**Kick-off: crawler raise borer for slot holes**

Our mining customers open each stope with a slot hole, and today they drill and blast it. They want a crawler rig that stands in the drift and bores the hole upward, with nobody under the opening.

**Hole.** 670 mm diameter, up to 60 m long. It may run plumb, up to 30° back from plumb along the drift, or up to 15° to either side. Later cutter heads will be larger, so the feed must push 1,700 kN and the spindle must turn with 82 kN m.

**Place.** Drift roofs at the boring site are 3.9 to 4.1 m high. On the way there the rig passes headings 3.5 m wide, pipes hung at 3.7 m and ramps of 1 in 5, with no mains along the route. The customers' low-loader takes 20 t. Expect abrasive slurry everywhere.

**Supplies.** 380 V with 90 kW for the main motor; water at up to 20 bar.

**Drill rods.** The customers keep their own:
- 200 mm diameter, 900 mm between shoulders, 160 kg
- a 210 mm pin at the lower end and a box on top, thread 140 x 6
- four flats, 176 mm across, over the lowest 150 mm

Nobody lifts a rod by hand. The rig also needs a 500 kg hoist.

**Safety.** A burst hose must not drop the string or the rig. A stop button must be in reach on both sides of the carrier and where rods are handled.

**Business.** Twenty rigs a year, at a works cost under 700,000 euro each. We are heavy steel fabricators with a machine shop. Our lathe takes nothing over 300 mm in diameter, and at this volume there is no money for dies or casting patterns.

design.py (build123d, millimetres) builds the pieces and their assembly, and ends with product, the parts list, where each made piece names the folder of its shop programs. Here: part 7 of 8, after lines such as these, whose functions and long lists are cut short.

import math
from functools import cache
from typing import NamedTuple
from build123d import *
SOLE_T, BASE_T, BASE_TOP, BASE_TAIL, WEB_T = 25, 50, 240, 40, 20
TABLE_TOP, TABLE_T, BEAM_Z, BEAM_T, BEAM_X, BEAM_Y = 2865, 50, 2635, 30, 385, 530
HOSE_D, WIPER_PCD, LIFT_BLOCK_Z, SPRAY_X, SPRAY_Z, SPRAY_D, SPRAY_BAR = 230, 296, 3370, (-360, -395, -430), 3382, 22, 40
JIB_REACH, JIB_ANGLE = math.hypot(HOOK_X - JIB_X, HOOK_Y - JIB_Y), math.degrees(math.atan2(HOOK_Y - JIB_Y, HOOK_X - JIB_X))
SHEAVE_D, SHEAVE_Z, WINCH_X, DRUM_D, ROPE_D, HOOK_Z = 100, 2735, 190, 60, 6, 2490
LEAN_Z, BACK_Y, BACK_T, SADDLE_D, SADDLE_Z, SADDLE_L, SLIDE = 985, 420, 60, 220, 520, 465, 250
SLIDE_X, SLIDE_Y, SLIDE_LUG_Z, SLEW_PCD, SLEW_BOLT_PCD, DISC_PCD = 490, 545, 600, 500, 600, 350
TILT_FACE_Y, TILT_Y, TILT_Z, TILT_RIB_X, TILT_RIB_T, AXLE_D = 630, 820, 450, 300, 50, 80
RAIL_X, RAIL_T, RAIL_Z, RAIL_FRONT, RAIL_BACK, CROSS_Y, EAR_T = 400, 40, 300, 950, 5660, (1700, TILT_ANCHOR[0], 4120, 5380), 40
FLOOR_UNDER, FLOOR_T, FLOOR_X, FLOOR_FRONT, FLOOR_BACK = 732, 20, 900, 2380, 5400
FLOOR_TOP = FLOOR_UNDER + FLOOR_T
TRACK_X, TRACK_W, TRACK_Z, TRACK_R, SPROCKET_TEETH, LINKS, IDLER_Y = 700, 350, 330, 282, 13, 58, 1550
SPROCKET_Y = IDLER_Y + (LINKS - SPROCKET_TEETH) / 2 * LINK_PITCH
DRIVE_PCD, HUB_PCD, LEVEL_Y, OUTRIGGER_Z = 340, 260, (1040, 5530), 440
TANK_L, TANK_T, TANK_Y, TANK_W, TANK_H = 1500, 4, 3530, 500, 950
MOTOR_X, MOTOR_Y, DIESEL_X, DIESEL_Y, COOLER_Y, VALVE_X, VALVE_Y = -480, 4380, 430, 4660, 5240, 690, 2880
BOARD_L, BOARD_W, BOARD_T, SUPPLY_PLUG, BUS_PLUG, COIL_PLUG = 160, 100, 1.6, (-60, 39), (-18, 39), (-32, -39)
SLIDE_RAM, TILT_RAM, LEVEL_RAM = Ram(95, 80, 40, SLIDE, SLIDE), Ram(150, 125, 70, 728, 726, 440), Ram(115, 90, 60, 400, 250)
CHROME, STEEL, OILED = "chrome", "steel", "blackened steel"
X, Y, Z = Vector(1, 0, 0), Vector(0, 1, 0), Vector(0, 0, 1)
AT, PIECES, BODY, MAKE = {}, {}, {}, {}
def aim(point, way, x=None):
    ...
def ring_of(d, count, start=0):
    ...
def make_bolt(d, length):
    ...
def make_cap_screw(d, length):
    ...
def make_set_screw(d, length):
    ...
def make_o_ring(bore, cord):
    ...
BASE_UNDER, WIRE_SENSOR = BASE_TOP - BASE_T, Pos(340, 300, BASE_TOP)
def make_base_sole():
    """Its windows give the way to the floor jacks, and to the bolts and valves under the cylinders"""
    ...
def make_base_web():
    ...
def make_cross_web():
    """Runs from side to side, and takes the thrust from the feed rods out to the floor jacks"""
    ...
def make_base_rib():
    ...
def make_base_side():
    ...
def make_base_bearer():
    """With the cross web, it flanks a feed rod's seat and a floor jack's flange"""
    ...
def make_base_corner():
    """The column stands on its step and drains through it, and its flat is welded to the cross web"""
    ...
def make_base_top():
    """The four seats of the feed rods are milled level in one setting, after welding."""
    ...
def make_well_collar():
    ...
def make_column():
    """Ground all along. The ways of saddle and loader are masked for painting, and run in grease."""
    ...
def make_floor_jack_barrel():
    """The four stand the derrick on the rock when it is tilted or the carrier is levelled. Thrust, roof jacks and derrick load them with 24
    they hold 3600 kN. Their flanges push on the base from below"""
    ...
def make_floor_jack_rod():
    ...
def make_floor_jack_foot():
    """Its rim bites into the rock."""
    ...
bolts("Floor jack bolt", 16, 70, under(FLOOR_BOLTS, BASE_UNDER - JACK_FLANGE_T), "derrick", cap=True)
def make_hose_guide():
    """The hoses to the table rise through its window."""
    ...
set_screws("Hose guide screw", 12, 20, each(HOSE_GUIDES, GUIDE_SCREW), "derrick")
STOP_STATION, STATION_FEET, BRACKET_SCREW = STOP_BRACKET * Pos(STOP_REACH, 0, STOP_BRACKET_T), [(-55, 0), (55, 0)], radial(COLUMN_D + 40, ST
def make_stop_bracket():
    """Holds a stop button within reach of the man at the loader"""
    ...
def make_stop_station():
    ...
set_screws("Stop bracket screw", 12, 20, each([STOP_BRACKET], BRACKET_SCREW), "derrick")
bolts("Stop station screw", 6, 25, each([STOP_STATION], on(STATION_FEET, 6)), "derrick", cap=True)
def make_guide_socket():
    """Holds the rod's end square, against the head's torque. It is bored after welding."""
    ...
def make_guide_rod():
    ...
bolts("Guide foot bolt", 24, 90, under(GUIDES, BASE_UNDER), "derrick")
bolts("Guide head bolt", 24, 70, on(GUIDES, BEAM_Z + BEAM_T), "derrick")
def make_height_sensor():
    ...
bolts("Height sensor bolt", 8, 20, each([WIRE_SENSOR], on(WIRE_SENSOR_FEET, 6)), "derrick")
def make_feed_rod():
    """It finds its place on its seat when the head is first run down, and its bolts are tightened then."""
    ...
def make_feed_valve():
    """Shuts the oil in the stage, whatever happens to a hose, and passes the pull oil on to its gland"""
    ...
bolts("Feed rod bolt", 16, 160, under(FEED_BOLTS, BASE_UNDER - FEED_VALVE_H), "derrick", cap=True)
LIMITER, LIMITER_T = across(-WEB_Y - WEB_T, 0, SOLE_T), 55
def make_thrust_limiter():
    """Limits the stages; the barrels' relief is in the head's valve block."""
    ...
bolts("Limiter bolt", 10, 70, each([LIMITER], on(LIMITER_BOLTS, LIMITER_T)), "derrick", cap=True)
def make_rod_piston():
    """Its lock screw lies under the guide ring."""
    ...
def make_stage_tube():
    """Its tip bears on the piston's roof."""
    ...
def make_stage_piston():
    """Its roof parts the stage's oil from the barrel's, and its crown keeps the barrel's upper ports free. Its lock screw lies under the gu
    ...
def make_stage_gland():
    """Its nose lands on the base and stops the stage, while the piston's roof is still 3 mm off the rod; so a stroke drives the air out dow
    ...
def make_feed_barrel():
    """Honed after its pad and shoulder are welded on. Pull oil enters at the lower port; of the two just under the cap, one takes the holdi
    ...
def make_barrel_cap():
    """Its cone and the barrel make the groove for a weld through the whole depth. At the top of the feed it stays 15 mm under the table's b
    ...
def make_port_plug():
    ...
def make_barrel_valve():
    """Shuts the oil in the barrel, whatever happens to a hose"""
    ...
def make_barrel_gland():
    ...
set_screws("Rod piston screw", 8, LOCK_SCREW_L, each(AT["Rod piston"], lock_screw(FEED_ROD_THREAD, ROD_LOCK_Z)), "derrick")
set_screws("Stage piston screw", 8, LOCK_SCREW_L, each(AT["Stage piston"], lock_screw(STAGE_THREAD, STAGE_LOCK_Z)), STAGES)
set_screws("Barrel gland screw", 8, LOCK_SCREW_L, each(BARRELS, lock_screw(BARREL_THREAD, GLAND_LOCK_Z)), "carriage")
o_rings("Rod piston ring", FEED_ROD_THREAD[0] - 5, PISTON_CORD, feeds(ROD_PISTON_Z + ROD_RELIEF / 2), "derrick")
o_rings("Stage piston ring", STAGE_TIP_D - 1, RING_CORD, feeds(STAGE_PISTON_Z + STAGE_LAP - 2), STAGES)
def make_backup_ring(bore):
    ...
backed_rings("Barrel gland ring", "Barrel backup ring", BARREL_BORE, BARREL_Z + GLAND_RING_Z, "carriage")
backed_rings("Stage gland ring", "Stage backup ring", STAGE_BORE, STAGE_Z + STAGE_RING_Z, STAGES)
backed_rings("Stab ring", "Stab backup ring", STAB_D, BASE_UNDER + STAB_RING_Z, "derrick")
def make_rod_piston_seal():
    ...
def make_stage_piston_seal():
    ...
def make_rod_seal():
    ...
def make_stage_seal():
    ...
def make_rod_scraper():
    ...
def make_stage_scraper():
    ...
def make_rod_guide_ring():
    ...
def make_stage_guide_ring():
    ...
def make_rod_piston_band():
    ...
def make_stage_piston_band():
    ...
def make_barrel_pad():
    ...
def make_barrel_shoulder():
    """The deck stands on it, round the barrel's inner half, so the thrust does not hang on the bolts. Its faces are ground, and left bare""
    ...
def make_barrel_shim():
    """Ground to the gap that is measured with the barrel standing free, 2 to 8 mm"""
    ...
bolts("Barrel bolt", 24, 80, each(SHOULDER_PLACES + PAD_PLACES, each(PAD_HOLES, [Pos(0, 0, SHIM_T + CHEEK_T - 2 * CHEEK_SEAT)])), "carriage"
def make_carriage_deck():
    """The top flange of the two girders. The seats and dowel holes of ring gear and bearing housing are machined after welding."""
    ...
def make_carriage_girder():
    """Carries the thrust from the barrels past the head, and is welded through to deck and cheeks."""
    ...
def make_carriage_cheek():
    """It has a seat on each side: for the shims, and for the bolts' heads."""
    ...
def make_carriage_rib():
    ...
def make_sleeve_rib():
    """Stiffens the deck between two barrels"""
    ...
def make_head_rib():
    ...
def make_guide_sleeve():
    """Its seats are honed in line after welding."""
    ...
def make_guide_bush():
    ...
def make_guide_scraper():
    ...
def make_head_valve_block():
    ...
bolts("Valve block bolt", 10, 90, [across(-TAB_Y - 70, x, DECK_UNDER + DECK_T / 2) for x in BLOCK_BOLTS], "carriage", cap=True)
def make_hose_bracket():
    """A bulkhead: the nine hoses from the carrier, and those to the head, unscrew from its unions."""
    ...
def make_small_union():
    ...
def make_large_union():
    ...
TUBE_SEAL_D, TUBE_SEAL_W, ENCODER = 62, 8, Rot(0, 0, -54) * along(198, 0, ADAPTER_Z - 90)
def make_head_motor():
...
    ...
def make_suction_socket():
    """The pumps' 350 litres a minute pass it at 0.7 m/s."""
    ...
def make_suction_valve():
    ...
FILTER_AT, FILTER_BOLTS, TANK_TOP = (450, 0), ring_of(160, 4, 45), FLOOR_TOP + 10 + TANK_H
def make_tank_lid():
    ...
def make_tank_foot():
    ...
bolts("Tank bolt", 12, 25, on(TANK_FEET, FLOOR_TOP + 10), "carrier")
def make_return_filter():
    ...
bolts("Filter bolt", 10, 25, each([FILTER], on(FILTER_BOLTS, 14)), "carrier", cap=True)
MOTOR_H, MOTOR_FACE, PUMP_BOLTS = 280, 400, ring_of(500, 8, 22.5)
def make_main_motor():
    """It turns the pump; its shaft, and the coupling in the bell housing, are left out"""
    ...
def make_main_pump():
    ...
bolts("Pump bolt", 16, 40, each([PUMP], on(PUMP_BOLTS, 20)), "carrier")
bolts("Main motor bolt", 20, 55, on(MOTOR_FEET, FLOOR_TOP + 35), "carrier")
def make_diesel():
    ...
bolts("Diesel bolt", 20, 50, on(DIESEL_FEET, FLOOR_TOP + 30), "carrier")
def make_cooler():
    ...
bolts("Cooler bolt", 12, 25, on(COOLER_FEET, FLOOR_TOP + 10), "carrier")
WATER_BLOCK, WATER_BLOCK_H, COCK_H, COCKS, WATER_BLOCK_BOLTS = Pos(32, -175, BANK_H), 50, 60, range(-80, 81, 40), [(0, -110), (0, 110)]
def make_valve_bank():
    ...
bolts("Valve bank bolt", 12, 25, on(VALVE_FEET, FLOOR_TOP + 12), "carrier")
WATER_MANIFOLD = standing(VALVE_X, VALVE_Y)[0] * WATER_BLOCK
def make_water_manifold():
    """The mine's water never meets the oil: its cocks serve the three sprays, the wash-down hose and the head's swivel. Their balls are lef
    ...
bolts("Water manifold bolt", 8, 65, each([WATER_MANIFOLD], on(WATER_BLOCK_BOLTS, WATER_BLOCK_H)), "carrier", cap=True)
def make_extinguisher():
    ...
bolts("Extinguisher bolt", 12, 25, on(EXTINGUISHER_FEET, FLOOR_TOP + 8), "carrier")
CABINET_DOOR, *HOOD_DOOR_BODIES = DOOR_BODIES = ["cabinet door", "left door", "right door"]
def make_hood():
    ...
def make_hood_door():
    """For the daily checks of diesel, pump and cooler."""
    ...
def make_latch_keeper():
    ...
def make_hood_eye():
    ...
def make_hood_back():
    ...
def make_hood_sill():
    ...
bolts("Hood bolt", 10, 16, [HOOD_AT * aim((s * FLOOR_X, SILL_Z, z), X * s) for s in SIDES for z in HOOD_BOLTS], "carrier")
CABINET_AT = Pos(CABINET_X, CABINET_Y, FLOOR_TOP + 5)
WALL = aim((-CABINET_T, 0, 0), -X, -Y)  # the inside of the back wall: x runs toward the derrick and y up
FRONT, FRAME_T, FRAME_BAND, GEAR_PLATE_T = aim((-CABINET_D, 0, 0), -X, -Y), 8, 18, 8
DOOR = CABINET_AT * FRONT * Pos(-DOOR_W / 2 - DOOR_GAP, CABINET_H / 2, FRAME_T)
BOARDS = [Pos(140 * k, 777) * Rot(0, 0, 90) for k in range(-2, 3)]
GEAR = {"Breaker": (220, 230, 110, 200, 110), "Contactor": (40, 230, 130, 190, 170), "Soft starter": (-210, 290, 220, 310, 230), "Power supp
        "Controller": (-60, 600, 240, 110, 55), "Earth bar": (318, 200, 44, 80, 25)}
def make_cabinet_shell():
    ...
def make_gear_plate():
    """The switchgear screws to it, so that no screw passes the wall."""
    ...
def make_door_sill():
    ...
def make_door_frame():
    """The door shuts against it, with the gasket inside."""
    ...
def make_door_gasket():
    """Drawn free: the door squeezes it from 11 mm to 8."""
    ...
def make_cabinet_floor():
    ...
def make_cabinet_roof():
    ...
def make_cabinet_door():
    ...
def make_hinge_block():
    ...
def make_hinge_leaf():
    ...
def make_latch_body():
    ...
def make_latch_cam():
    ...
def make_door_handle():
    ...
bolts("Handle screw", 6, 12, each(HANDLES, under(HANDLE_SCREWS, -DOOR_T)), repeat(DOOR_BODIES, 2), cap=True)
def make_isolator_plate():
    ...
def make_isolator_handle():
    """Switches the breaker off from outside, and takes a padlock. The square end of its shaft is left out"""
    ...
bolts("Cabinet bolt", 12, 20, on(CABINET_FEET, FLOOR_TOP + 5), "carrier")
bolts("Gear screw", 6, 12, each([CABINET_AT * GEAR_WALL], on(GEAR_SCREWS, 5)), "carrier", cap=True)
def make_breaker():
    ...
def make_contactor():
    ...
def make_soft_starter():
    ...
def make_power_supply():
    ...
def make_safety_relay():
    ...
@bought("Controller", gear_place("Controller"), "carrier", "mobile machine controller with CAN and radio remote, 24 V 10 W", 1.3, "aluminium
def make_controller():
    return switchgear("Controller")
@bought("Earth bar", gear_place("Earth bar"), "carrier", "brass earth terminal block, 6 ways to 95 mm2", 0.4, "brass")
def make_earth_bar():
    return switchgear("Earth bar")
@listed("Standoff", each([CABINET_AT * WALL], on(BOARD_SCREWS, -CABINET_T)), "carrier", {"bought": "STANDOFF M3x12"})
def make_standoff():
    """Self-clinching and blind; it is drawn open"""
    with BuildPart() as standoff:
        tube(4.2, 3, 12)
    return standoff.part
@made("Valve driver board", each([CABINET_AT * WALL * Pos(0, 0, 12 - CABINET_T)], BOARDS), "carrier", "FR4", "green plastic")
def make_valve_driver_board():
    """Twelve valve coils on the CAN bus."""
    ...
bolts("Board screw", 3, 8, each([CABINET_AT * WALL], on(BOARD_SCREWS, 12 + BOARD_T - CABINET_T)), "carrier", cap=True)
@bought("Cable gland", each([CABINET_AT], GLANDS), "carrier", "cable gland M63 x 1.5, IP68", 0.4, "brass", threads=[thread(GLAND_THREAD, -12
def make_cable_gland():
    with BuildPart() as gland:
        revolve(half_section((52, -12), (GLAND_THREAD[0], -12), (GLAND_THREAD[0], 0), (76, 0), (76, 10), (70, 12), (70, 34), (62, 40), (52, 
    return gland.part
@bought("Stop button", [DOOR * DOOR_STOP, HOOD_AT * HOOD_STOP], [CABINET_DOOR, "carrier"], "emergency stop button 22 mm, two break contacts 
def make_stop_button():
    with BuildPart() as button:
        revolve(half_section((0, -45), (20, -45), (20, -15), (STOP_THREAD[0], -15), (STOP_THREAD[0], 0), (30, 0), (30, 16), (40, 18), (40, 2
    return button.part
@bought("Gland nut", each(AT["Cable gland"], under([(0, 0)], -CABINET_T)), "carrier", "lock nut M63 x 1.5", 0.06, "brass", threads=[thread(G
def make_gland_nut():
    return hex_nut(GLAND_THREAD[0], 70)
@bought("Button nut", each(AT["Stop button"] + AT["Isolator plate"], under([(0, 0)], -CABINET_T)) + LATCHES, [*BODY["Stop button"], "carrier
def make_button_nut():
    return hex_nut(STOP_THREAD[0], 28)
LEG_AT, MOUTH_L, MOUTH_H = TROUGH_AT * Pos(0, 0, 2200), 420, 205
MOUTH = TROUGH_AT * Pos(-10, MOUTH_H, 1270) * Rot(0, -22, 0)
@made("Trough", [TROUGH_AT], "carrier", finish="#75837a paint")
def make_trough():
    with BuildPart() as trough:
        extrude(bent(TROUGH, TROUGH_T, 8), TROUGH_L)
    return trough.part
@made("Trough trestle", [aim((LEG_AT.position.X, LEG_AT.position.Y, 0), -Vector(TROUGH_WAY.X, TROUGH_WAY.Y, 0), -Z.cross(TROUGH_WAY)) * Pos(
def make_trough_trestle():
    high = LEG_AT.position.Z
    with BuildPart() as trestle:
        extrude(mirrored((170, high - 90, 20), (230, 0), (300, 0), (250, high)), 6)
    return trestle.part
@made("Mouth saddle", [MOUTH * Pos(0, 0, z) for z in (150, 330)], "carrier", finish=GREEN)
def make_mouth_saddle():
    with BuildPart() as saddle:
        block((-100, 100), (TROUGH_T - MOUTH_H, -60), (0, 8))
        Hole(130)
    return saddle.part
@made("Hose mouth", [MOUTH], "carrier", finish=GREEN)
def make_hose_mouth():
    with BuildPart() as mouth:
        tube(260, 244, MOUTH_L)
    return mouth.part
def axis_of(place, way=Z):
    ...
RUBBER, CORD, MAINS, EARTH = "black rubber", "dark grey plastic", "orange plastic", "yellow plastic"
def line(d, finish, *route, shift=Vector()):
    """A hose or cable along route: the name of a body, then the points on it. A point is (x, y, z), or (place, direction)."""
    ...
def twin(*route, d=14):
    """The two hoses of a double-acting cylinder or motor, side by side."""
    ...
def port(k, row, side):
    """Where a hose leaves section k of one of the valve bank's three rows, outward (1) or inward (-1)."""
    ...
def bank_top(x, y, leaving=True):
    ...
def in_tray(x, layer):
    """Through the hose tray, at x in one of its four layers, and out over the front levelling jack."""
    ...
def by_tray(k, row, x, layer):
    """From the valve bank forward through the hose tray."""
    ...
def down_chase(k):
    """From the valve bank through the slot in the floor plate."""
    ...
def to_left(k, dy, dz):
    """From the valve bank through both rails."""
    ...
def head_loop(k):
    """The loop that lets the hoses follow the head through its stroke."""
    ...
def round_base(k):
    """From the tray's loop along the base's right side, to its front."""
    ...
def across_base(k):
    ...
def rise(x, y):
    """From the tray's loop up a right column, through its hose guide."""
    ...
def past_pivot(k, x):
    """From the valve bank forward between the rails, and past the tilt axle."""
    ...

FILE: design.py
def carrier_hoses():
    level, motor, face = TRACK_X - LEVEL_RAM.outer / 2, TRACK_Z + 128, COOLER_Y - 65
    shut_off = lambda x, z: (AT["Suction valve"][0] * Pos(x, 0, z)).position
    out = line(SUCTION_D + 6, RUBBER, "carrier", (shut_off(0, SHUT_OFF_L), Y), ((-20, 4750, 960), Y), ((MOTOR_X + 130, 5100, FLOOR_TOP + MOTOR_H), -X))
    out += line(60, RUBBER, "carrier", (shut_off(SUCTION_D / 2, SHUT_OFF_L - 20), X), ((DIESEL_X - 115, 4060, 1100), X))
    out += line(70, STEEL, "carrier", *[((DIESEL_X, y, FLOOR_TOP + EXHAUST_Z), Y) for y in (DIESEL_Y + 260, FLOOR_BACK + 30)])  # exhaust
    out += line(50, RUBBER, "carrier", ((MOTOR_X, 5100, FLOOR_TOP + MOTOR_H + 120), Z), (-250, 5010, 1420), (-40, 4380, 1450), (300, 3970, 1470), (720, 3910, 1450), *[((830, y, 1450), -Y) for y in (3680, 3330)], bank_top(0, 230, False))
    out += line(32, RUBBER, "carrier", ((DIESEL_X + 115, 4030, 1150), X), *[((830, y, 1150), -Y) for y in (3730, 3330)], ((VALVE_X, VALVE_Y + 300, 1150), Vector(-0.6, -1, 0)))
    out += line(64, RUBBER, "carrier", bank_top(0, 100), *[((830, y, 1580), Y) for y in (3280, 3980)], ((720, face, 1540), Y))
    out += line(64, RUBBER, "carrier", ((140, face, 1560), -Y), (60, 4780, 1620), ((200, 4030, TANK_TOP + 50), Vector(0.4, -1, 0)), ((FILTER_AT[0], TANK_Y + 65, TANK_TOP + 56), -Y))
    out += line(50, RUBBER, "carrier", ((DIESEL_X + 130, 4900, 1450), X), (740, 4990, 1150), ((730, face, 860), Y)) + line(50, RUBBER, "carrier", ((130, face, 860), -Y), ((DIESEL_X - 160, 4950, 920), X))  # the diesel's coolant
    out += twin("carrier", bank_top(40, 280), *[((850, y, 1320), Y) for y in (3330, 4800)], (660, 5050, 1260), ((DIESEL_X, face - 60, FLOOR_TOP + 470), Vector(-1, 0.3, 0)))  # the cooler's fan runs on either pump
    for s in SIDES:  # fuel: return and feed
        out += line(12, RUBBER, "carrier", ((FUEL_PASS[0] + 10 * s, FUEL_PASS[1], FLOOR_TOP + PICK_UP_H), Z), (120 + 10 * s, 4200, 1080), ((DIESEL_X - 210, DIESEL_Y - 300, 1200 - 20 * s), X))
    out += line(32, RUBBER, "carrier", (1500, RAIL_BACK, 16), (1400, 3980, 16), (1200, 3200, 700), (950, 2760, 1300), ((WATER_MANIFOLD * Pos(55, 0, WATER_BLOCK_H / 2)).position, -X))  # the mine's water
    out += twin(*by_tray(7, 2, 825, 3)[:-1], (850, 1120, 880), ((TRACK_X + LEVEL_RAM.outer / 2, LEVEL_Y[0], 760), -X))
    out += twin(*down_chase(9), (CHASE_X + 10, 3330, 600), (490, 4180, 590), ((505, SPROCKET_Y - 30, motor), Vector(0, 0.3, -1)), d=20)
    out += twin(*down_chase(8), (CHASE_X, 3280, 645), (CHASE_X - 10, 4180, 645), (CHASE_X, 5160, 645), (540, 5400, 690), ((level, LEVEL_Y[1], 700), X))
    out += twin(*to_left(2, 35, 20), (-500, 2440, 560), (-490, 3280, 580), (-490, 4180, 590), ((-505, SPROCKET_Y - 30, motor), Vector(0, 0.3, -1)), d=20)
    out += twin(*to_left(3, 0, 45), (-485, 2400, 610), (-CHASE_X, 3280, 640), (10 - CHASE_X, 4180, 645), (-CHASE_X, 5160, 645), (-540, 5400, 690), ((-level, LEVEL_Y[1], 700), -X))
    out += twin(*to_left(4, -30, 15), (-480, 2150, 600), (-480, 1300, 700), ((-level, LEVEL_Y[0], 740), -X))
    bows = [(0, 2800, 1280)], [(440, 2830, 1300), (345, 2700, 1270)]  # slack for the tilt barrels, which dip as the derrick is laid back
    for k, s, side, bow in zip((6, 4), SIDES, ("left", "right"), bows):
        at = TILT_RAMS[s > 0] * aim((0, TILT_RAM.outer / 2, 320), Y)
        out += twin("carrier", port(k, 2, -1), *bow, f"{side} tilt barrel", (at.position, -axis_of(at)))
    out += twin(*past_pivot(0, 230), (260, 730, 1450), (330, 620, 1560), ((WORM_X, TILT_FACE_Y - WORM_Z, LEAN_Z + 470), -Z))
    out += twin("tilt frame", *[((s * (WORM_X - WORM_MOTOR_D / 2), TILT_FACE_Y - WORM_Z, LEAN_Z + 400 + 30 * abs(s)), -X) for s in (1, 0, -1)])
    for k, s in zip((2, 1), SIDES):
        out += twin(*past_pivot(k, 180 * s), (260 * s, 735, 1360), (440 * s, 735, 1360), "saddle", (510 * s, 700, 1080), ((s * SLIDE_X, SLIDE_Y + SLIDE_RAM.outer / 2, 930), -Y))
    return out


def discharge_hose():
    """Its lengths are joined by bands."""
    mouth, spout = axis_of(MOUTH), axis_of(SPOUT)
    bands = [((1250, 180, 1540), Vector(0.56, -0.72, -0.42)), ((1620, -230, 1300), Vector(0.52, -0.78, -0.36))]
    return (line(HOSE_D, "#6f8068 rubber", "collector", *[((SPOUT * Pos(0, 0, z)).position, spout) for z in (60, SPOUT_L + 10)], "carrier", (330, 1130, 2620), (900, 760, 1920), *bands, (1810, -700, 1130),
                 ((MOUTH * Pos(0, 0, MOUTH_L)).position, -mouth), ((MOUTH * Pos(0, 0, MOUTH_L - 150)).position, -mouth))
            + [band for point, way in bands for band in line(HOSE_D + 12, "#56654f rubber", "carrier", (Vector(point) - way * 20, way), (Vector(point) + way * 20, way))])


def wall(x, y, z):
    return (CABINET_AT * WALL * Pos(x, y, z)).position


def terminal(name, end, x=0, leaving=True):
    """On the top (1) or the underside (-1) of a piece of switchgear."""
    u, v, _, high, deep = GEAR[name]
    return wall(u + x, v + end * high / 2, GEAR_PLATE_T + 0.45 * deep), Z * end * (1 if leaving else -1)


def gland(k, leaving=True, offset=(0, 0)):
    """Through a gland of the cabinet; several cables share one by a seal with a hole for each."""
    at, way = AT["Cable gland"][k], axis_of(AT["Cable gland"][k])
    return [((at * Pos(*offset, z)).position, way if leaving else -way) for z in ((-15, 45) if leaving else (45, -15))]


def power_wiring():
    """The trailing cable and the motor's are 4 x 70 mm2."""
    out = line(48, MAINS, "carrier", (-1900, RAIL_BACK, 24), (-1500, 2980, 24), (-1100, 2100, 500), (-800, 2130, 1100), *gland(0, False))
    out += line(48, MAINS, "carrier", *gland(1), (-860, 3420, 850), (-870, 3760, 960), (-800, 4180, 1330), ((MOTOR_X - 120, MOTOR_Y + 120, FLOOR_TOP + MOTOR_H + 320), X))
    *phases, earth = ring_of(26, 4)
    for x, core in zip((-35, 0, 35), phases):
        out += line(18, MAINS, "carrier", gland(0, False, core)[1], terminal("Breaker", 1, x, False))
        out += line(18, MAINS, "carrier", terminal("Breaker", -1, x), (wall(130, 75 - x / 2, 100), Y), terminal("Contactor", -1, -x, False))
        out += line(18, MAINS, "carrier", terminal("Contactor", 1, x), (wall(-80, 505 + x / 2, 130), Y), terminal("Soft starter", 1, -x, False))
        out += line(18, MAINS, "carrier", terminal("Soft starter", -1, x + 40), gland(1, offset=core)[0])
    out += line(16, EARTH, "carrier", gland(0, False, earth)[1], terminal("Earth bar", 1, 10, False))
    out += line(16, EARTH, "carrier", terminal("Earth bar", -1), wall(250, 30, 200), wall(-200, 30, 300), gland(1, offset=earth)[0])
    out += line(12, EARTH, "carrier", terminal("Earth bar", -1, 14), ((*CABINET_FEET[1], FLOOR_TOP + 13), -Z))
    out += line(6, EARTH, "carrier", terminal("Earth bar", -1, -14), wall(250, 50, 300), wall(-300, 110, 350), CABINET_DOOR, ((DOOR * Pos(110, -250, 0)).position, -X))
    return out + line(8, MAINS, "carrier", terminal("Breaker", -1, 50), wall(290, 110, 90), wall(310, 330, 110), terminal("Power supply", -1, 25, False))


def control_wiring():
    plug = lambda k, at: (CABINET_AT * WALL * BOARDS[k] * Pos(*at, 22)).position
    out = line(8, CORD, "carrier", terminal("Power supply", -1, -20), terminal("Safety relay", -1, 12, False)) + line(6, CORD, "carrier", terminal("Power supply", 1), (wall(130, 690, 100), Y), terminal("Controller", 1, 90, False))
    out += line(6, CORD, "carrier", terminal("Safety relay", -1, -12), terminal("Contactor", 1, 55, False)) + line(6, CORD, "carrier", terminal("Controller", -1, -80), terminal("Soft starter", 1, 80, False))
    out += line(6, CORD, "carrier", terminal("Safety relay", 1, 12), wall(100, 700, 250), wall(-310, 620, 350), CABINET_DOOR, (DOOR * Pos(120, 250, -25)).position, ((AT["Stop button"][0] * Pos(-10, 0, -35)).position, -Y))
    coils = ring_of(26, len(BOARDS))
    for k, x in enumerate(at.position.X for at in BOARDS):
        out += line(8, CORD, "carrier", terminal("Safety relay", 1, -10), wall((x + 110) / 2, 740, 130 + 10 * k), (plug(k, SUPPLY_PLUG), X))
        out += line(5, CORD, "carrier", terminal("Controller", 1, -90 + 20 * k), wall(x / 2 - 70, 760, 75), (plug(k, BUS_PLUG), X))
        out += line(12, CORD, "carrier", (plug(k, COIL_PLUG), -X), wall(min(x + 80, 320), 720, 190 + 14 * k), *gland(2, offset=coils[k]), (-560, 2280, 1500), (200, 2330, 1520), (560, 2600, 1520), bank_top(-35, 40 * k - 220, False))
    sensors = lambda k, start=None: ("carrier", start or terminal("Controller", -1, 9 * k - 40), wall(60 + 9 * k, 500, 240), *gland(3, offset=ring_of(40, 17)[k]))
    to_tray = lambda k: ((-760, 2230, 1330), (0, 2260, 1330), (660, 2290, 1050), *in_tray(765 + 8 * k, 1))
    forward = lambda k, start=None: (*sensors(k, start), *to_tray(k))
    out += line(6, CORD, *forward(0), (960, 700, 560), "saddle", (880, 321, 720), ((720, 321, 810), -X), (595, 375, 855), ((555, BACK_Y - 14, LEAN_Z - 130), Vector(-1, 0.3, 0)))  # inclinometer
    out += line(6, CORD, *forward(1), (970, 720, 430), "derrick", (860, 340, 300), (600, 320, 300), ((WIRE_SENSOR.position.X + 32, WIRE_SENSOR.position.Y, BASE_TOP + 40), -X))
    out += line(6, CORD, *forward(2), *head_loop(-1)[:-1], (965, -460, 1300), "carriage", (780, -560, 1540), (400, -540, 1520), ((ENCODER * Pos(0, 0, 45)).position, -axis_of(ENCODER)))
    high = BEAM_Z + BEAM_T + BEAM_H / 2
    into_beam = lambda s: [(800, 150 * s, high - 30), ((BEAM_OUT, 150 * s, high), -X), ((BEAM_X, 300 * s, high), -X)]
    ways = [[(850, 100, 2620), *into_beam(-1)], [*into_beam(1), (250, 400, 2730), ((0, 430, 2715), -X), (-260, 400, 2730), (-300, 320, 2770)],
            [(870, 150, 2750), (840, -70, 2885), (400, -80, 2890), (175, -25, 2930)], [(875, 260, 2800), (830, 225, 2885), (200, 222, 2875), (-160, 215, 2890), (-160, 50, 2925)]]
    for k, (at, way) in enumerate(zip(AT["Fork switch"], ways)):
        out += line(5, CORD, *forward(3 + k), *rise(892, 365 + 10 * k), *way, ((at * Pos(0, 0, SWITCH_L + 10)).position, -axis_of(at)))
    motor, lamps = SWING_MOTOR.position, [(at * Pos(0, -28, 58)).position for at in LAMPS]
    out += line(6, CORD, *forward(7), *across_base(5), (-940, -640, 200), (-990, -520, 560), ((motor.X - 42, motor.Y, 720), X))  # the loader's encoder
    out += line(6, CORD, *forward(8, terminal("Power supply", -1, 10)), *rise(855, -370), (780, -330, 2560), (520, -400, 2590), (lamps[1], -Y))
    out += line(6, CORD, "derrick", (lamps[1], Y), (350, -440, 2600), (0, -470, 2590), (-350, -440, 2600), (lamps[0], -Y))
    to_head = lambda k, z: (*forward(k), *head_loop(-1 - z / 30)[:-1], (1080, -470, 1500 + z), "carriage", ((800, -565, 1910 + z), -X), ((400, -540, 1925 + z), -X))
    out += line(5, CORD, *to_head(12, 16), (215, -400, 1910), (225, -250, 1920), ((298, 0, 1930), Y), (235, 230, 2020), ((COLLAR_SWITCH_AT * Pos(0, 0, SWITCH_L + 10)).position, -X))
    out += line(6, CORD, *to_head(13, 8), (210, -530, 1900), ((AT["Head valve block"][0] * Pos(110, 10, 115)).position, Y))  # the barrels' relief
    out += line(6, CORD, *forward(14), *round_base(6), (200, -680, 90), ((LIMITER * Pos(0, 100, LIMITER_T + 45)).position, Y))  # the stages' relief
    out += line(8, CORD, *forward(15, terminal("Safety relay", -1, 19)), (905, 795, 400), "derrick", (800, 710, 110), (500, 585, 50), (-560, 585, 50), (-800, 660, 110), (-860, 500, 300), ((-855, 400, 700), Z), ((-855, 370, 1300), Z),
                (STOP_STATION * Pos(-230, -75, 0)).position, ((STOP_STATION * Pos(-40, 0, 45)).position, axis_of(STOP_STATION, X)))
    out += line(8, CORD, *sensors(16), (-560, 2260, 1470), (200, 2310, 1490), (560, 2580, 1490), bank_top(-35, -260, False))  # the 3/2 valve and the pressure sensors
    back = lambda k, start=None: (*sensors(k, start), (-600, 2320, 1400), (-380, 2580, 1500), (-200, 3180, 1765))
    out += line(6, CORD, *back(9), ((FILTER_AT[0] - 65, TANK_Y, TANK_TOP + 60), X))
    out += line(6, CORD, *back(10, terminal("Safety relay", -1, -4)), (-60, 3830, 1745), (300, 3950, 1680), ((AT["Stop button"][1] * Pos(0, 0, -45)).position, X))
    out += line(6, CORD, *back(11, terminal("Safety relay", -1, 4)), (-100, 3830, 1745), ((DIESEL_X - 130, 4380, 1480), X))  # the diesel's stop valve
    return out + line(8, CORD, "carrier", terminal("Power supply", -1), *gland(3), (-600, 2300, 1420), (-360, 2580, 1520), (-180, 3180, 1770), (-80, 3830, 1750), ((DIESEL_X - 130, 4340, 1480), X))  # its battery


def jib_point(x, z, y=0):
    return (JIB * Pos(x, y, z)).position


def hoist_rope():
    out, leave = axis_of(JIB, X), (jib_point(JIB_REACH, SHEAVE_Z), -Z)
    return (line(ROPE_D, STEEL, "jib", (jib_point(WINCH_X, ACTUATOR_Z + DRUM_Z + DRUM_D / 2), out), (jib_point(SHEAVE_X, SHEAVE_Z + SHEAVE_D / 2), out), leave)
            + line(ROPE_D, STEEL, "jib", leave, "hook", (HOOK.position, -Z)))


if __name__ == "__main__":
    assembly = Compound(children=[
        *[at * make_base_sole() for at in AT["Base sole"]],  # Base sole
        *[at * make_base_web() for at in AT["Base web"]],  # Base web
        *[at * make_cross_web() for at in AT["Cross web"]],  # Cross web
        *[at * make_base_rib() for at in AT["Base rib"]],  # Base rib
        *[at * make_base_side() for at in AT["Base side"]],  # Base side
        *[at * make_base_bearer() for at in AT["Base bearer"]],  # Base bearer
        *[at * make_base_corner() for at in AT["Base corner"]],  # Base corner
        *[at * make_base_top() for at in AT["Base top"]],  # Base top
        *[at * make_well_collar() for at in AT["Well collar"]],  # Well collar
        *[at * make_column() for at in AT["Column"]],  # Column
        *[at * make_floor_jack_barrel() for at in AT["Floor jack barrel"]],  # Floor jack barrel
        *[at * make_floor_jack_rod() for at in AT["Floor jack rod"]],  # Floor jack rod
        *[at * make_floor_jack_foot() for at in AT["Floor jack foot"]],  # Floor jack foot
        *[at * make_cap_screw(16, 70) for at in AT["Floor jack bolt"] + AT["Sprocket bolt"]],  # Cap screw M16x70
        *[at * make_hose_guide() for at in AT["Hose guide"]],  # Hose guide
        *[at * make_set_screw(12, 20) for at in AT["Hose guide screw"] + AT["Stop bracket screw"] + AT["Yoke screw"]],  # Set screw M12x20
        *[at * make_stop_bracket() for at in AT["Stop bracket"]],  # Stop bracket
        *[at * make_stop_station() for at in AT["Stop station"]],  # Stop station
        *[at * make_cap_screw(6, 25) for at in AT["Stop station screw"] + AT["Pad screw"]],  # Cap screw M6x25
        *[at * make_guide_socket() for at in AT["Guide socket"]],  # Guide socket
        *[at * make_guide_rod() for at in AT["Guide rod"]],  # Guide rod
        *[at * make_bolt(24, 90) for at in AT["Guide foot bolt"] + AT["Slide rod bolt"]],  # Hex bolt M24x90
        *[at * make_bolt(24, 70) for at in AT["Guide head bolt"]],  # Guide head bolt
        *[at * make_height_sensor() for at in AT["Height sensor"]],  # Height sensor
        *[at * make_bolt(8, 20) for at in AT["Height sensor bolt"] + AT["Pinion bolt"] + AT["Pin bolt"] + AT["Slew cover bolt"]],  # Hex bolt M8x20
        *[at * make_feed_rod() for at in AT["Feed rod"]],  # Feed rod
        *[at * make_feed_valve() for at in AT["Feed valve"]],  # Feed valve
        *[at * make_cap_screw(16, 160) for at in AT["Feed rod bolt"]],  # Feed rod bolt
        *[at * make_thrust_limiter() for at in AT["Thrust limiter"]],  # Thrust limiter
        *[at * make_cap_screw(10, 70) for at in AT["Limiter bolt"] + AT["Swivel bolt"]],  # Cap screw M10x70
        *[at * make_rod_piston() for at in AT["Rod piston"]],  # Rod piston
        *[at * make_stage_tube() for at in AT["Stage tube"]],  # Stage tube
        *[at * make_stage_piston() for at in AT["Stage piston"]],  # Stage piston
        *[at * make_stage_gland() for at in AT["Stage gland"]],  # Stage gland
        *[at * make_feed_barrel() for at in AT["Feed barrel"]],  # Feed barrel
        *[at * make_barrel_cap() for at in AT["Barrel cap"]],  # Barrel cap
        *[at * make_port_plug() for at in AT["Bleed plug"]],  # Bleed plug
        *[at * make_barrel_valve() for at in AT["Barrel valve"]],  # Barrel valve
        *[at * make_barrel_gland() for at in AT["Barrel gland"]],  # Barrel gland
        *[at * make_set_screw(8, 12) for at in AT["Rod piston screw"] + AT["Stage piston screw"] + AT["Barrel gland screw"] + AT["Sleeve nut screw"] + AT["Stud screw"]],  # Set screw M8x12
        *[at * make_o_ring(67, 4) for at in AT["Rod piston ring"]],  # Rod piston ring
        *[at * make_o_ring(143, 3) for at in AT["Stage piston ring"]],  # Stage piston ring
        *[at * make_o_ring(180, 3) for at in AT["Barrel gland ring"]],  # Barrel gland ring
        *[at * make_backup_ring(185) for at in AT["Barrel backup ring"]],  # Barrel backup ring
        *[at * make_o_ring(125, 3) for at in AT["Stage gland ring"]],  # Stage gland ring
        *[at * make_backup_ring(130) for at in AT["Stage backup ring"]],  # Stage backup ring
        *[at * make_o_ring(21, 3) for at in AT["Stab ring"]],  # Stab ring
        *[at * make_backup_ring(26) for at in AT["Stab backup ring"]],  # Stab backup ring
        *[at * make_rod_piston_seal() for at in AT["Rod piston seal"]],  # Rod piston seal
        *[at * make_stage_piston_seal() for at in AT["Stage piston seal"]],  # Stage piston seal
        *[at * make_rod_seal() for at in AT["Rod seal"]],  # Rod seal
        *[at * make_stage_seal() for at in AT["Stage seal"]],  # Stage seal
        *[at * make_rod_scraper() for at in AT["Rod scraper"]],  # Rod scraper
        *[at * make_stage_scraper() for at in AT["Stage scraper"]],  # Stage scraper
        *[at * make_rod_guide_ring() for at in AT["Rod guide ring"]],  # Rod guide ring
        *[at * make_stage_guide_ring() for at in AT["Stage guide ring"]],  # Stage guide ring
        *[at * make_rod_piston_band() for at in AT["Rod piston band"]],  # Rod piston band
        *[at * make_stage_piston_band() for at in AT["Stage piston band"]],  # Stage piston band
        *[at * make_barrel_pad() for at in AT["Barrel pad"]],  # Barrel pad
        *[at * make_barrel_shoulder() for at in AT["Barrel shoulder"]],  # Barrel shoulder
        *[at * make_barrel_shim() for at in AT["Barrel shim"]],  # Barrel shim
        *[at * make_bolt(24, 80) for at in AT["Barrel bolt"]],  # Barrel bolt
        *[at * make_carriage_deck() for at in AT["Carriage deck"]],  # Carriage deck
        *[at * make_carriage_girder() for at in AT["Carriage girder"]],  # Carriage girder
        *[at * make_carriage_cheek() for at in AT["Carriage cheek"]],  # Carriage cheek
        *[at * make_carriage_rib() for at in AT["Carriage rib"]],  # Carriage rib
        *[at * make_sleeve_rib() for at in AT["Sleeve rib"]],  # Sleeve rib
        *[at * make_head_rib() for at in AT["Head rib"]],  # Head rib
        *[at * make_guide_sleeve() for at in AT["Guide sleeve"]],  # Guide sleeve
        *[at * make_guide_bush() for at in AT["Guide bush"]],  # Guide bush
        *[at * make_guide_scraper() for at in AT["Guide scraper"]],  # Guide scraper
        *[at * make_head_valve_block() for at in AT["Head valve block"]],  # Head valve block
        *[at * make_cap_screw(10, 90) for at in AT["Valve block bolt"]],  # Valve block bolt
        *[at * make_hose_bracket() for at in AT["Hose bracket"]],  # Hose bracket
        *[at * make_small_union() for at in AT["Small union"]],  # Small union
        *[at * make_large_union() for at in AT["Large union"]],  # Large union
        *[at * make_head_motor() for at in AT["Head motor"]],  # Head motor
        *[at * make_head_motor_rotor() for at in AT["Head motor rotor"]],  # Head motor rotor
        *[at * make_cap_screw(20, 200) for at in AT["Motor bolt"]],  # Motor bolt
        *[at * make_tube_seal() for at in AT["Tube seal"]],  # Tube seal
        *[at * make_water_swivel() for at in AT["Water swivel"]],  # Water swivel
        *[at * make_motor_adapter() for at in AT["Motor adapter"]],  # Motor adapter
        *[at * make_thrust_ring() for at in AT["Thrust ring"]],  # Thrust ring
        *[at * make_ring_gear() for at in AT["Ring gear"]],  # Ring gear
        *[at * make_cap_screw(20, 280) for at in AT["Ring bolt"]],  # Ring bolt
        *[at * make_dowel() for at in AT["Dowel"]],  # Dowel
        *[at * make_ring_dowel() for at in AT["Ring dowel"]],  # Ring dowel
        *[at * make_sun_gear() for at in AT["Sun gear"]],  # Sun gear
        *[at * make_planet_gear() for at in AT["Planet gear"]],  # Planet gear
        *[at * make_planet_bearing_inner() for at in AT["Planet bearing inner"]],  # Planet bearing inner
        *[at * make_planet_bearing_outer() for at in AT["Planet bearing outer"]],  # Planet bearing outer
        *[at * make_cage_top() for at in AT["Cage top"]],  # Cage top
        *[at * make_cage_foot() for at in AT["Cage foot"]],  # Cage foot
        *[at * make_cage_post() for at in AT["Cage post"]],  # Cage post
        *[at * make_planet_pin() for at in AT["Planet pin"]],  # Planet pin
        *[at * make_cage_hub() for at in AT["Cage hub"]],  # Cage hub
        *[at * make_main_shaft() for at in AT["Main shaft"]],  # Main shaft
        *[at * make_thrust_collar() for at in AT["Thrust collar"]],  # Thrust collar
        *[at * make_set_screw(10, 20) for at in AT["Jacking hole plug"] + AT["Lock nut screw"]],  # Set screw M10x20
        *[at * make_flinger() for at in AT["Flinger"]],  # Flinger
        *[at * make_lock_nut() for at in AT["Lock nut"]],  # Lock nut
        *[at * make_push_bearing_inner() for at in AT["Push bearing inner"]],  # Push bearing inner
        *[at * make_push_bearing_outer() for at in AT["Push bearing outer"]],  # Push bearing outer
        *[at * make_pull_bearing_inner() for at in AT["Pull bearing inner"]],  # Pull bearing inner
        *[at * make_pull_bearing_outer() for at in AT["Pull bearing outer"]],  # Pull bearing outer
        *[at * make_pull_housing() for at in AT["Pull housing"]],  # Pull housing
        *[at * make_preload_spring() for at in AT["Preload spring"]],  # Preload spring

        *[at * make_push_housing() for at in AT["Push housing"]],  # Push housing
        *[at * make_breather() for at in AT["Breather"]],  # Breather
        *[at * make_oil_plug() for at in AT["Oil plug"]],  # Oil plug
        *[at * make_head_cover() for at in AT["Head cover"]],  # Head cover
        *[at * make_shaft_seal() for at in AT["Shaft seal"]],  # Shaft seal
        *[at * make_cap_screw(16, 280) for at in AT["Housing bolt"]],  # Housing bolt
        *[at * make_floating_sleeve() for at in AT["Floating sleeve"]],  # Floating sleeve
        *[at * make_sleeve_nut() for at in AT["Sleeve nut"]],  # Sleeve nut
        *[at * make_o_ring(198, 5) for at in AT["Sleeve ring"]],  # Sleeve ring
        *[at * make_water_tube() for at in AT["Water tube"]],  # Water tube
        *[at * make_water_flange() for at in AT["Water flange"]],  # Water flange
        *[at * make_o_ring(33, 3) for at in AT["Water ring"]],  # Water ring
        *[at * make_cap_screw(8, 25) for at in AT["Water flange bolt"] + AT["Head ram bolt"]],  # Cap screw M8x25
        *[at * make_shroud() for at in AT["Shroud"]],  # Shroud
        *[at * make_lift_plate() for at in AT["Lift plate"]],  # Lift plate
        *[at * make_lift_ear() for at in AT["Lift ear"]],  # Lift ear
        *[at * make_wrench_collar() for at in AT["Wrench collar"]],  # Wrench collar
        *[at * make_collar_keeper() for at in AT["Collar keeper"]],  # Collar keeper
        *[at * make_bolt(10, 25) for at in AT["Collar keeper bolt"] + AT["Collar bolt"] + AT["Cleanout bolt"]],  # Hex bolt M10x25
        *[at * make_head_ram_barrel() for at in AT["Head ram barrel"]],  # Head ram barrel
        *[at * make_head_ram_rod() for at in AT["Head ram rod"]],  # Head ram rod
        *[at * make_bolt(12, 40) for at in AT["Lift plate bolt"]],  # Lift plate bolt
        *[at * make_drill_rod() for at in AT["Drill rod"]],  # Drill rod
        *[at * make_drill_rod() for at in AT["String rod"]],  # String rod
        *[at * make_thread_protector() for at in AT["Thread protector"]],  # Thread protector
        *[at * make_starter_rod() for at in AT["Starter rod"]],  # Starter rod
        *[at * make_reamer_plate() for at in AT["Reamer plate"]],  # Reamer plate
        *[at * make_reamer_stem() for at in AT["Reamer stem"]],  # Reamer stem
        *[at * make_pilot_bit() for at in AT["Pilot bit"]],  # Pilot bit
        *[at * make_inner_saddle() for at in AT["Inner saddle"]],  # Inner saddle
        *[at * make_gauge_saddle() for at in AT["Gauge saddle"]],  # Gauge saddle
        *[at * make_journal_stop() for at in AT["Journal stop"]],  # Journal stop
        *[at * make_roller_cutter() for at in AT["Roller cutter"]],  # Roller cutter
        *[at * make_cutter_shaft() for at in AT["Cutter shaft"]],  # Cutter shaft
        *[at * make_cap_screw(12, 50) for at in AT["Cutter bolt"] + AT["Swing motor bolt"]],  # Cap screw M12x50
        *[at * make_stabiliser_half() for at in AT["Stabiliser half"]],  # Stabiliser half
        *[at * make_bolt(20, 80) for at in AT["Stabiliser bolt"]],  # Stabiliser bolt
        *[at * make_rod_cradle() for at in AT["Rod cradle"]],  # Rod cradle
        *[at * make_table_plate() for at in AT["Table plate"]],  # Table plate
        *[at * make_rod_guide() for at in AT["Rod guide"]],  # Rod guide
        *[at * make_bolt(16, 65) for at in AT["Rod guide bolt"]],  # Rod guide bolt
        *[at * make_column_socket() for at in AT["Column socket"]],  # Column socket
        *[at * make_bolt(16, 30) for at in AT["Column bolt"]],  # Column bolt
        *[at * make_beam_floor() for at in AT["Beam floor"]],  # Beam floor
        *[at * make_work_lamp() for at in AT["Work lamp"]],  # Work lamp
        *[at * make_cap_screw(8, 20) for at in AT["Lamp screw"] + AT["Winch bolt"]],  # Cap screw M8x20
        *[at * make_beam_web() for at in AT["Beam web"]],  # Beam web
        *[at * make_beam_side() for at in AT["Beam side"]],  # Beam side
        *[at * make_beam_end() for at in AT["Beam end"]],  # Beam end
        *[at * make_fork_rail() for at in AT["Fork rail"]],  # Fork rail
        *[at * make_rail_backer() for at in AT["Rail backer"]],  # Rail backer
        *[at * make_fork_keeper() for at in AT["Fork keeper"]],  # Fork keeper
        *[at * make_wrench_fork() for at in AT["Wrench fork"]],  # Wrench fork
        *[at * make_wrench_guard() for at in AT["Wrench guard"]],  # Wrench guard
        *[at * make_wrench_barrel() for at in AT["Wrench barrel"]],  # Wrench barrel
        *[at * make_wrench_rod() for at in AT["Wrench rod"]],  # Wrench rod
        *[at * make_cap_screw(8, 30) for at in AT["Wrench ram bolt"] + AT["Loader ram bolt"]],  # Cap screw M8x30
        *[at * make_switch() for at in AT["Fork switch"]],  # Fork switch
        *[at * make_switch() for at in AT["Collar switch"]],  # Collar switch
        *[at * make_switch_nut() for at in AT["Switch nut"]],  # Switch nut
        *[at * make_roof_jack_barrel() for at in AT["Roof jack barrel"]],  # Roof jack barrel
        *[at * make_roof_jack_rod() for at in AT["Roof jack rod"]],  # Roof jack rod
        *[at * make_bolt(16, 45) for at in AT["Roof jack bolt"]],  # Roof jack bolt
        *[at * make_ball_stud() for at in AT["Ball stud"]],  # Ball stud
        *[at * make_roof_pad() for at in AT["Roof pad"]],  # Roof pad
        *[at * make_pad_ring() for at in AT["Pad ring"]],  # Pad ring
        *[at * make_collector_post() for at in AT["Collector post"]],  # Collector post
        *[at * make_collector_cross_bar() for at in AT["Collector cross bar"]],  # Collector cross bar
        *[at * make_collector_side_bar() for at in AT["Collector side bar"]],  # Collector side bar
        *[at * make_hopper() for at in AT["Hopper"]],  # Hopper
        *[at * make_hopper_slope() for at in AT["Hopper slope"]],  # Hopper slope
        *[at * make_hopper_side() for at in AT["Hopper side"]],  # Hopper side
        *[at * make_hopper_front() for at in AT["Hopper front"]],  # Hopper front
        *[at * make_hopper_stiffener() for at in AT["Hopper stiffener"]],  # Hopper stiffener
        *[at * make_hopper_back() for at in AT["Hopper back"]],  # Hopper back
        *[at * make_hopper_spout() for at in AT["Hopper spout"]],  # Hopper spout
        *[at * make_spray_socket() for at in AT["Spray socket"]],  # Spray socket
        *[at * make_spray_bar() for at in AT["Spray bar"]],  # Spray bar
        *[at * make_hopper_rib() for at in AT["Hopper rib"]],  # Hopper rib
        *[at * make_rod_wiper() for at in AT["Rod wiper"]],  # Rod wiper
        *[at * make_wiper_ring() for at in AT["Wiper ring"]],  # Wiper ring
        *[at * make_bolt(10, 35) for at in AT["Wiper bolt"]],  # Wiper bolt
        *[at * make_pan_floor() for at in AT["Pan floor"]],  # Pan floor
        *[at * make_pan_wall() for at in AT["Pan wall"]],  # Pan wall
        *[at * make_pan_rim() for at in AT["Pan rim"]],  # Pan rim
        *[at * make_pan_rib() for at in AT["Pan rib"]],  # Pan rib
        *[at * make_upper_lug() for at in AT["Upper lug"]],  # Upper lug
        *[at * make_lower_lug() for at in AT["Lower lug"]],  # Lower lug
        *[at * make_collector_sleeve() for at in AT["Collector sleeve"]],  # Collector sleeve
        *[at * make_collector_bush() for at in AT["Collector bush"]],  # Collector bush
        *[at * make_lift_block() for at in AT["Lift block"]],  # Lift block
        *[at * make_collector_barrel() for at in AT["Collector barrel"]],  # Collector barrel
        *[at * make_collector_rod() for at in AT["Collector rod"]],  # Collector rod
        *[at * make_cap_screw(10, 35) for at in AT["Collector ram bolt"]],  # Collector ram bolt
        *[at * make_bolt(16, 130) for at in AT["Lift block bolt"]],  # Lift block bolt
        *[at * make_loader_platform() for at in AT["Loader platform"]],  # Loader platform
        *[at * make_platform_sleeve() for at in AT["Platform sleeve"]],  # Platform sleeve
        *[at * make_platform_gusset() for at in AT["Platform gusset"]],  # Platform gusset
        *[at * make_guard_wall() for at in AT["Guard wall"]],  # Guard wall
        *[at * make_guard_lid() for at in AT["Guard lid"]],  # Guard lid
        *[at * make_guard_post() for at in AT["Guard post"]],  # Guard post
        *[at * make_cap_screw(8, 70) for at in AT["Guard bolt"]],  # Guard bolt
        *[at * make_swing_motor() for at in AT["Swing motor"]],  # Swing motor
        *[at * make_swing_motor_shaft() for at in AT["Swing motor shaft"]],  # Swing motor shaft
        *[at * make_swing_pinion() for at in AT["Swing pinion"]],  # Swing pinion
        *[at * make_pinion_washer() for at in AT["Pinion washer"]],  # Pinion washer
        *[at * make_swing_gear() for at in AT["Swing gear"]],  # Swing gear
        *[at * make_swing_post() for at in AT["Swing post"]],  # Swing post
        *[at * make_swing_key() for at in AT["Swing key"]],  # Swing key
        *[at * make_top_collar() for at in AT["Top collar"]],  # Top collar
        *[at * make_swing_bush() for at in AT["Swing bush"]],  # Swing bush
        *[at * make_hold_down_collar() for at in AT["Hold-down collar"]],  # Hold-down collar
        *[at * make_cap_screw(16, 60) for at in AT["Hold-down bolt"]],  # Hold-down bolt
        *[at * make_lift_lug() for at in AT["Lift lug"]],  # Lift lug
        *[at * make_collar_lug() for at in AT["Collar lug"]],  # Collar lug
        *[at * make_slider() for at in AT["Slider"]],  # Slider
        *[at * make_slider_band() for at in AT["Slider band"]],  # Slider band
        *[at * make_arm_plate() for at in AT["Arm plate"]],  # Arm plate
        *[at * make_arm_web() for at in AT["Arm web"]],  # Arm web
        *[at * make_arm_flange() for at in AT["Arm flange"]],  # Arm flange
        *[at * make_gripper_flange() for at in AT["Gripper flange"]],  # Gripper flange
        *[at * make_cap_screw(16, 40) for at in AT["Arm bolt"] + AT["Adjuster bolt"]],  # Cap screw M16x40
        *[at * make_gripper_plate() for at in AT["Gripper plate"]],  # Gripper plate
        *[at * make_gripper_valve() for at in AT["Gripper valve"]],  # Gripper valve
        *[at * make_cap_screw(8, 50) for at in AT["Gripper valve bolt"]],  # Gripper valve bolt
        *[at * make_gripper_die() for at in AT["Gripper die"]],  # Gripper die
        *[at * make_gripper_web() for at in AT["Gripper web"]],  # Gripper web
        *[at * make_jaw_plate() for at in AT["Jaw plate"]],  # Jaw plate
        *[at * make_jaw_die() for at in AT["Jaw die"]],  # Jaw die
        *[at * make_cap_screw(8, 40) for at in AT["Die screw"]],  # Die screw
        *[at * make_jaw_bar() for at in AT["Jaw bar"]],  # Jaw bar
        *[at * make_jaw_pin() for at in AT["Jaw pin"]],  # Jaw pin
        *[at * make_anchor_pin() for at in AT["Anchor pin"]],  # Anchor pin
        *[at * make_eye_pin() for at in AT["Eye pin"]],  # Eye pin
        *[at * make_jaw_barrel() for at in AT["Jaw barrel"]],  # Jaw barrel
        *[at * make_jaw_rod() for at in AT["Jaw rod"]],  # Jaw rod
        *[at * make_loader_barrel() for at in AT["Loader barrel"]],  # Loader barrel
        *[at * make_loader_rod() for at in AT["Loader rod"]],  # Loader rod
        *[at * make_bolt(12, 45) for at in AT["Lift lug bolt"]],  # Lift lug bolt
        *[at * make_jib_bracket() for at in AT["Jib bracket"]],  # Jib bracket
        *[at * make_jib_actuator() for at in AT["Jib actuator"]],  # Jib actuator
        *[at * make_jib_spindle() for at in AT["Jib spindle"]],  # Jib spindle
        *[at * make_jib_dowel() for at in AT["Jib dowel"]],  # Jib dowel
        *[at * make_cap_screw(12, 55) for at in AT["Actuator bolt"]],  # Actuator bolt
        *[at * make_cap_screw(12, 35) for at in AT["Jib root bolt"] + AT["Roller bolt"]],  # Cap screw M12x35
        *[at * make_jib_boom() for at in AT["Jib boom"]],  # Jib boom
        *[at * make_jib_root() for at in AT["Jib root"]],  # Jib root
        *[at * make_winch() for at in AT["Winch"]],  # Winch
        *[at * make_winch_drum() for at in AT["Winch drum"]],  # Winch drum
        *[at * make_sheave_cheek() for at in AT["Sheave cheek"]],  # Sheave cheek
        *[at * make_sheave_nose() for at in AT["Sheave nose"]],  # Sheave nose
        *[at * make_sheave() for at in AT["Sheave"]],  # Sheave
        *[at * make_sheave_pin() for at in AT["Sheave pin"]],  # Sheave pin
        *[at * make_pin_washer() for at in AT["Pin washer"]],  # Pin washer
        *[at * make_hook_block() for at in AT["Hook block"]],  # Hook block
        *[at * make_back_plate() for at in AT["Back plate"]],  # Back plate
        *[at * make_bolt(20, 35) for at in AT["Sling bolt"]],  # Sling bolt
        *[at * make_slew_boss() for at in AT["Slew boss"]],  # Slew boss
        *[at * make_cap_screw(20, 110) for at in AT["Slew bolt"]],  # Slew bolt
        *[at * make_slew_cover() for at in AT["Slew cover"]],  # Slew cover
        *[at * make_inclinometer() for at in AT["Inclinometer"]],  # Inclinometer
        *[at * make_cap_screw(6, 16) for at in AT["Inclinometer screw"]],  # Inclinometer screw
        *[at * make_saddle_sleeve() for at in AT["Saddle sleeve"]],  # Saddle sleeve
        *[at * make_saddle_bush() for at in AT["Saddle bush"]],  # Saddle bush
        *[at * make_saddle_scraper() for at in AT["Saddle scraper"]],  # Saddle scraper
        *[at * make_slide_lug() for at in AT["Slide lug"]],  # Slide lug
        *[at * make_slide_barrel() for at in AT["Slide barrel"]],  # Slide barrel
        *[at * make_slide_rod() for at in AT["Slide rod"]],  # Slide rod
        *[at * make_cap_screw(16, 50) for at in AT["Slide ram bolt"] + AT["Final drive bolt"]],  # Cap screw M16x50
        *[at * make_slew_housing() for at in AT["Slew housing"]],  # Slew housing
        *[at * make_slew_ring() for at in AT["Slew ring"]],  # Slew ring
        *[at * make_tilt_face() for at in AT["Tilt face"]],  # Tilt face
        *[at * make_cap_screw(20, 90) for at in AT["Slew foot bolt"]],  # Slew foot bolt
        *[at * make_tilt_stiffener() for at in AT["Tilt stiffener"]],  # Tilt stiffener
        *[at * make_tilt_bumper() for at in AT["Tilt bumper"]],  # Tilt bumper
        *[at * make_tilt_rib() for at in AT["Tilt rib"]],  # Tilt rib
        *[at * make_tilt_bush() for at in AT["Tilt bush"]],  # Tilt bush
        *[at * make_grease_nipple() for at in AT["Grease nipple"]],  # Grease nipple
        *[at * make_tilt_barrel() for at in AT["Tilt barrel"]],  # Tilt barrel
        *[at * make_tilt_rod() for at in AT["Tilt rod"]],  # Tilt rod
        *[at * make_tilt_pin() for at in AT["Tilt pin"]],  # Tilt pin
        *[at * make_tilt_washer() for at in AT["Tilt washer"]],  # Tilt washer
        *[at * make_bolt(12, 30) for at in AT["Tilt pin bolt"]],  # Tilt pin bolt
        *[at * make_chassis_rail() for at in AT["Chassis rail"]],  # Chassis rail
        *[at * make_pivot_ear() for at in AT["Pivot ear"]],  # Pivot ear
        *[at * make_tilt_axle() for at in AT["Tilt axle"]],  # Tilt axle
        *[at * make_axle_keeper() for at in AT["Axle keeper"]],  # Axle keeper
        *[at * make_bolt(20, 45) for at in AT["Axle bolt"]],  # Axle bolt
        *[at * make_cross_plate() for at in AT["Cross plate"]],  # Cross plate
        *[at * make_cross_member() for at in AT["Cross member"]],  # Cross member
        *[at * make_belly_plate() for at in AT["Belly plate"]],  # Belly plate
        *[at * make_hose_tray() for at in AT["Hose tray"]],  # Hose tray
        *[at * make_tray_bracket() for at in AT["Tray bracket"]],  # Tray bracket
        *[at * make_floor_plate() for at in AT["Floor plate"]],  # Floor plate
        *[at * make_fuel_filler() for at in AT["Fuel filler"]],  # Fuel filler
        *[at * make_fuel_pick_up() for at in AT["Fuel pick-up"]],  # Fuel pick-up
        *[at * make_anchor_lug() for at in AT["Anchor lug"]],  # Anchor lug
        *[at * make_anchor_bearer() for at in AT["Anchor bearer"]],  # Anchor bearer
        *[at * make_outrigger() for at in AT["Outrigger"]],  # Outrigger
        *[at * make_outrigger_gusset() for at in AT["Outrigger gusset"]],  # Outrigger gusset
        *[at * make_outrigger_knee() for at in AT["Outrigger knee"]],  # Outrigger knee
        *[at * make_level_barrel() for at in AT["Level barrel"]],  # Level barrel
        *[at * make_level_rod() for at in AT["Level rod"]],  # Level rod
        *[at * make_level_foot() for at in AT["Level foot"]],  # Level foot
        *[at * make_bolt(16, 55) for at in AT["Level ram bolt"]],  # Level ram bolt
        *[at * make_bolt(24, 60) for at in AT["Level foot bolt"]],  # Level foot bolt
        *[at * make_track_frame() for at in AT["Track frame"]],  # Track frame
        *[at * make_track_beam() for at in AT["Track beam"]],  # Track beam
        *[at * make_frame_end() for at in AT["Frame end"]],  # Frame end
        *[at * make_idler_guide() for at in AT["Idler guide"]],  # Idler guide
        *[at * make_drive_plate() for at in AT["Drive plate"]],  # Drive plate
        *[at * make_final_drive() for at in AT["Final drive"]],  # Final drive
        *[at * make_drive_hub() for at in AT["Drive hub"]],  # Drive hub
        *[at * make_sprocket() for at in AT["Sprocket"]],  # Sprocket
        *[at * make_track_adjuster() for at in AT["Track adjuster"]],  # Track adjuster
        *[at * make_adjuster_rod() for at in AT["Adjuster rod"]],  # Adjuster rod
        *[at * make_idler_yoke() for at in AT["Idler yoke"]],  # Idler yoke
        *[at * make_idler_wheel() for at in AT["Idler wheel"]],  # Idler wheel
        *[at * make_roller_bracket() for at in AT["Roller bracket"]],  # Roller bracket
        *[at * make_track_roller() for at in AT["Track roller"]],  # Track roller
        *[at * make_track_chain() for at in AT["Track chain"]],  # Track chain
        *[at * make_tank_shell() for at in AT["Tank shell"]],  # Tank shell
        *[at * make_cleanout_ring() for at in AT["Cleanout ring"]],  # Cleanout ring
        *[at * make_cleanout_cover() for at in AT["Cleanout cover"]],  # Cleanout cover
        *[at * make_port_plug() for at in AT["Drain plug"]],  # Drain plug
        *[at * make_drain_valve() for at in AT["Drain valve"]],  # Drain valve
        *[at * make_tank_front() for at in AT["Tank front"]],  # Tank front
        *[at * make_leak_union() for at in AT["Leak union"]],  # Leak union
        *[at * make_tank_back() for at in AT["Tank back"]],  # Tank back
        *[at * make_suction_socket() for at in AT["Suction socket"]],  # Suction socket
        *[at * make_suction_valve() for at in AT["Suction valve"]],  # Suction valve
        *[at * make_tank_lid() for at in AT["Tank lid"]],  # Tank lid
        *[at * make_tank_foot() for at in AT["Tank foot"]],  # Tank foot
        *[at * make_bolt(12, 25) for at in AT["Tank bolt"] + AT["Cooler bolt"] + AT["Valve bank bolt"] + AT["Extinguisher bolt"]],  # Hex bolt M12x25
        *[at * make_return_filter() for at in AT["Return filter"]],  # Return filter
        *[at * make_cap_screw(10, 25) for at in AT["Filter bolt"]],  # Filter bolt
        *[at * make_main_motor() for at in AT["Main motor"]],  # Main motor
        *[at * make_main_pump() for at in AT["Main pump"]],  # Main pump
        *[at * make_bolt(16, 40) for at in AT["Pump bolt"]],  # Pump bolt
        *[at * make_bolt(20, 55) for at in AT["Main motor bolt"]],  # Main motor bolt
        *[at * make_diesel() for at in AT["Diesel"]],  # Diesel
        *[at * make_bolt(20, 50) for at in AT["Diesel bolt"]],  # Diesel bolt
        *[at * make_cooler() for at in AT["Cooler"]],  # Cooler
        *[at * make_valve_bank() for at in AT["Valve bank"]],  # Valve bank
        *[at * make_water_manifold() for at in AT["Water manifold"]],  # Water manifold
        *[at * make_cap_screw(8, 65) for at in AT["Water manifold bolt"]],  # Water manifold bolt
        *[at * make_extinguisher() for at in AT["Extinguisher"]],  # Extinguisher
        *[at * make_hood() for at in AT["Hood"]],  # Hood
        *[at * make_hood_door() for at in AT["Hood door"]],  # Hood door
        *[at * make_latch_keeper() for at in AT["Latch keeper"]],  # Latch keeper
        *[at * make_hood_eye() for at in AT["Hood eye"]],  # Hood eye
        *[at * make_hood_back() for at in AT["Hood back"]],  # Hood back
        *[at * make_hood_sill() for at in AT["Hood sill"]],  # Hood sill
        *[at * make_bolt(10, 16) for at in AT["Hood bolt"]],  # Hood bolt
        *[at * make_cabinet_shell() for at in AT["Cabinet shell"]],  # Cabinet shell
        *[at * make_gear_plate() for at in AT["Gear plate"]],  # Gear plate
        *[at * make_door_sill() for at in AT["Door sill"]],  # Door sill
        *[at * make_door_frame() for at in AT["Door frame"]],  # Door frame
        *[at * make_door_gasket() for at in AT["Door gasket"]],  # Door gasket
        *[at * make_cabinet_floor() for at in AT["Cabinet floor"]],  # Cabinet floor
        *[at * make_cabinet_roof() for at in AT["Cabinet roof"]],  # Cabinet roof
        *[at * make_cabinet_door() for at in AT["Cabinet door"]],  # Cabinet door
        *[at * make_hinge_block() for at in AT["Hinge block"]],  # Hinge block
        *[at * make_hinge_leaf() for at in AT["Hinge leaf"]],  # Hinge leaf
        *[at * make_latch_body() for at in AT["Latch body"]],  # Latch body
        *[at * make_latch_cam() for at in AT["Latch cam"]],  # Latch cam
        *[at * make_door_handle() for at in AT["Door handle"]],  # Door handle
        *[at * make_cap_screw(6, 12) for at in AT["Handle screw"] + AT["Gear screw"]],  # Cap screw M6x12
        *[at * make_isolator_plate() for at in AT["Isolator plate"]],  # Isolator plate
        *[at * make_isolator_handle() for at in AT["Isolator handle"]],  # Isolator handle
        *[at * make_bolt(12, 20) for at in AT["Cabinet bolt"]],  # Cabinet bolt
        *[at * make_breaker() for at in AT["Breaker"]],  # Breaker
        *[at * make_contactor() for at in AT["Contactor"]],  # Contactor
        *[at * make_soft_starter() for at in AT["Soft starter"]],  # Soft starter
        *[at * make_power_supply() for at in AT["Power supply"]],  # Power supply
        *[at * make_safety_relay() for at in AT["Safety relay"]],  # Safety relay
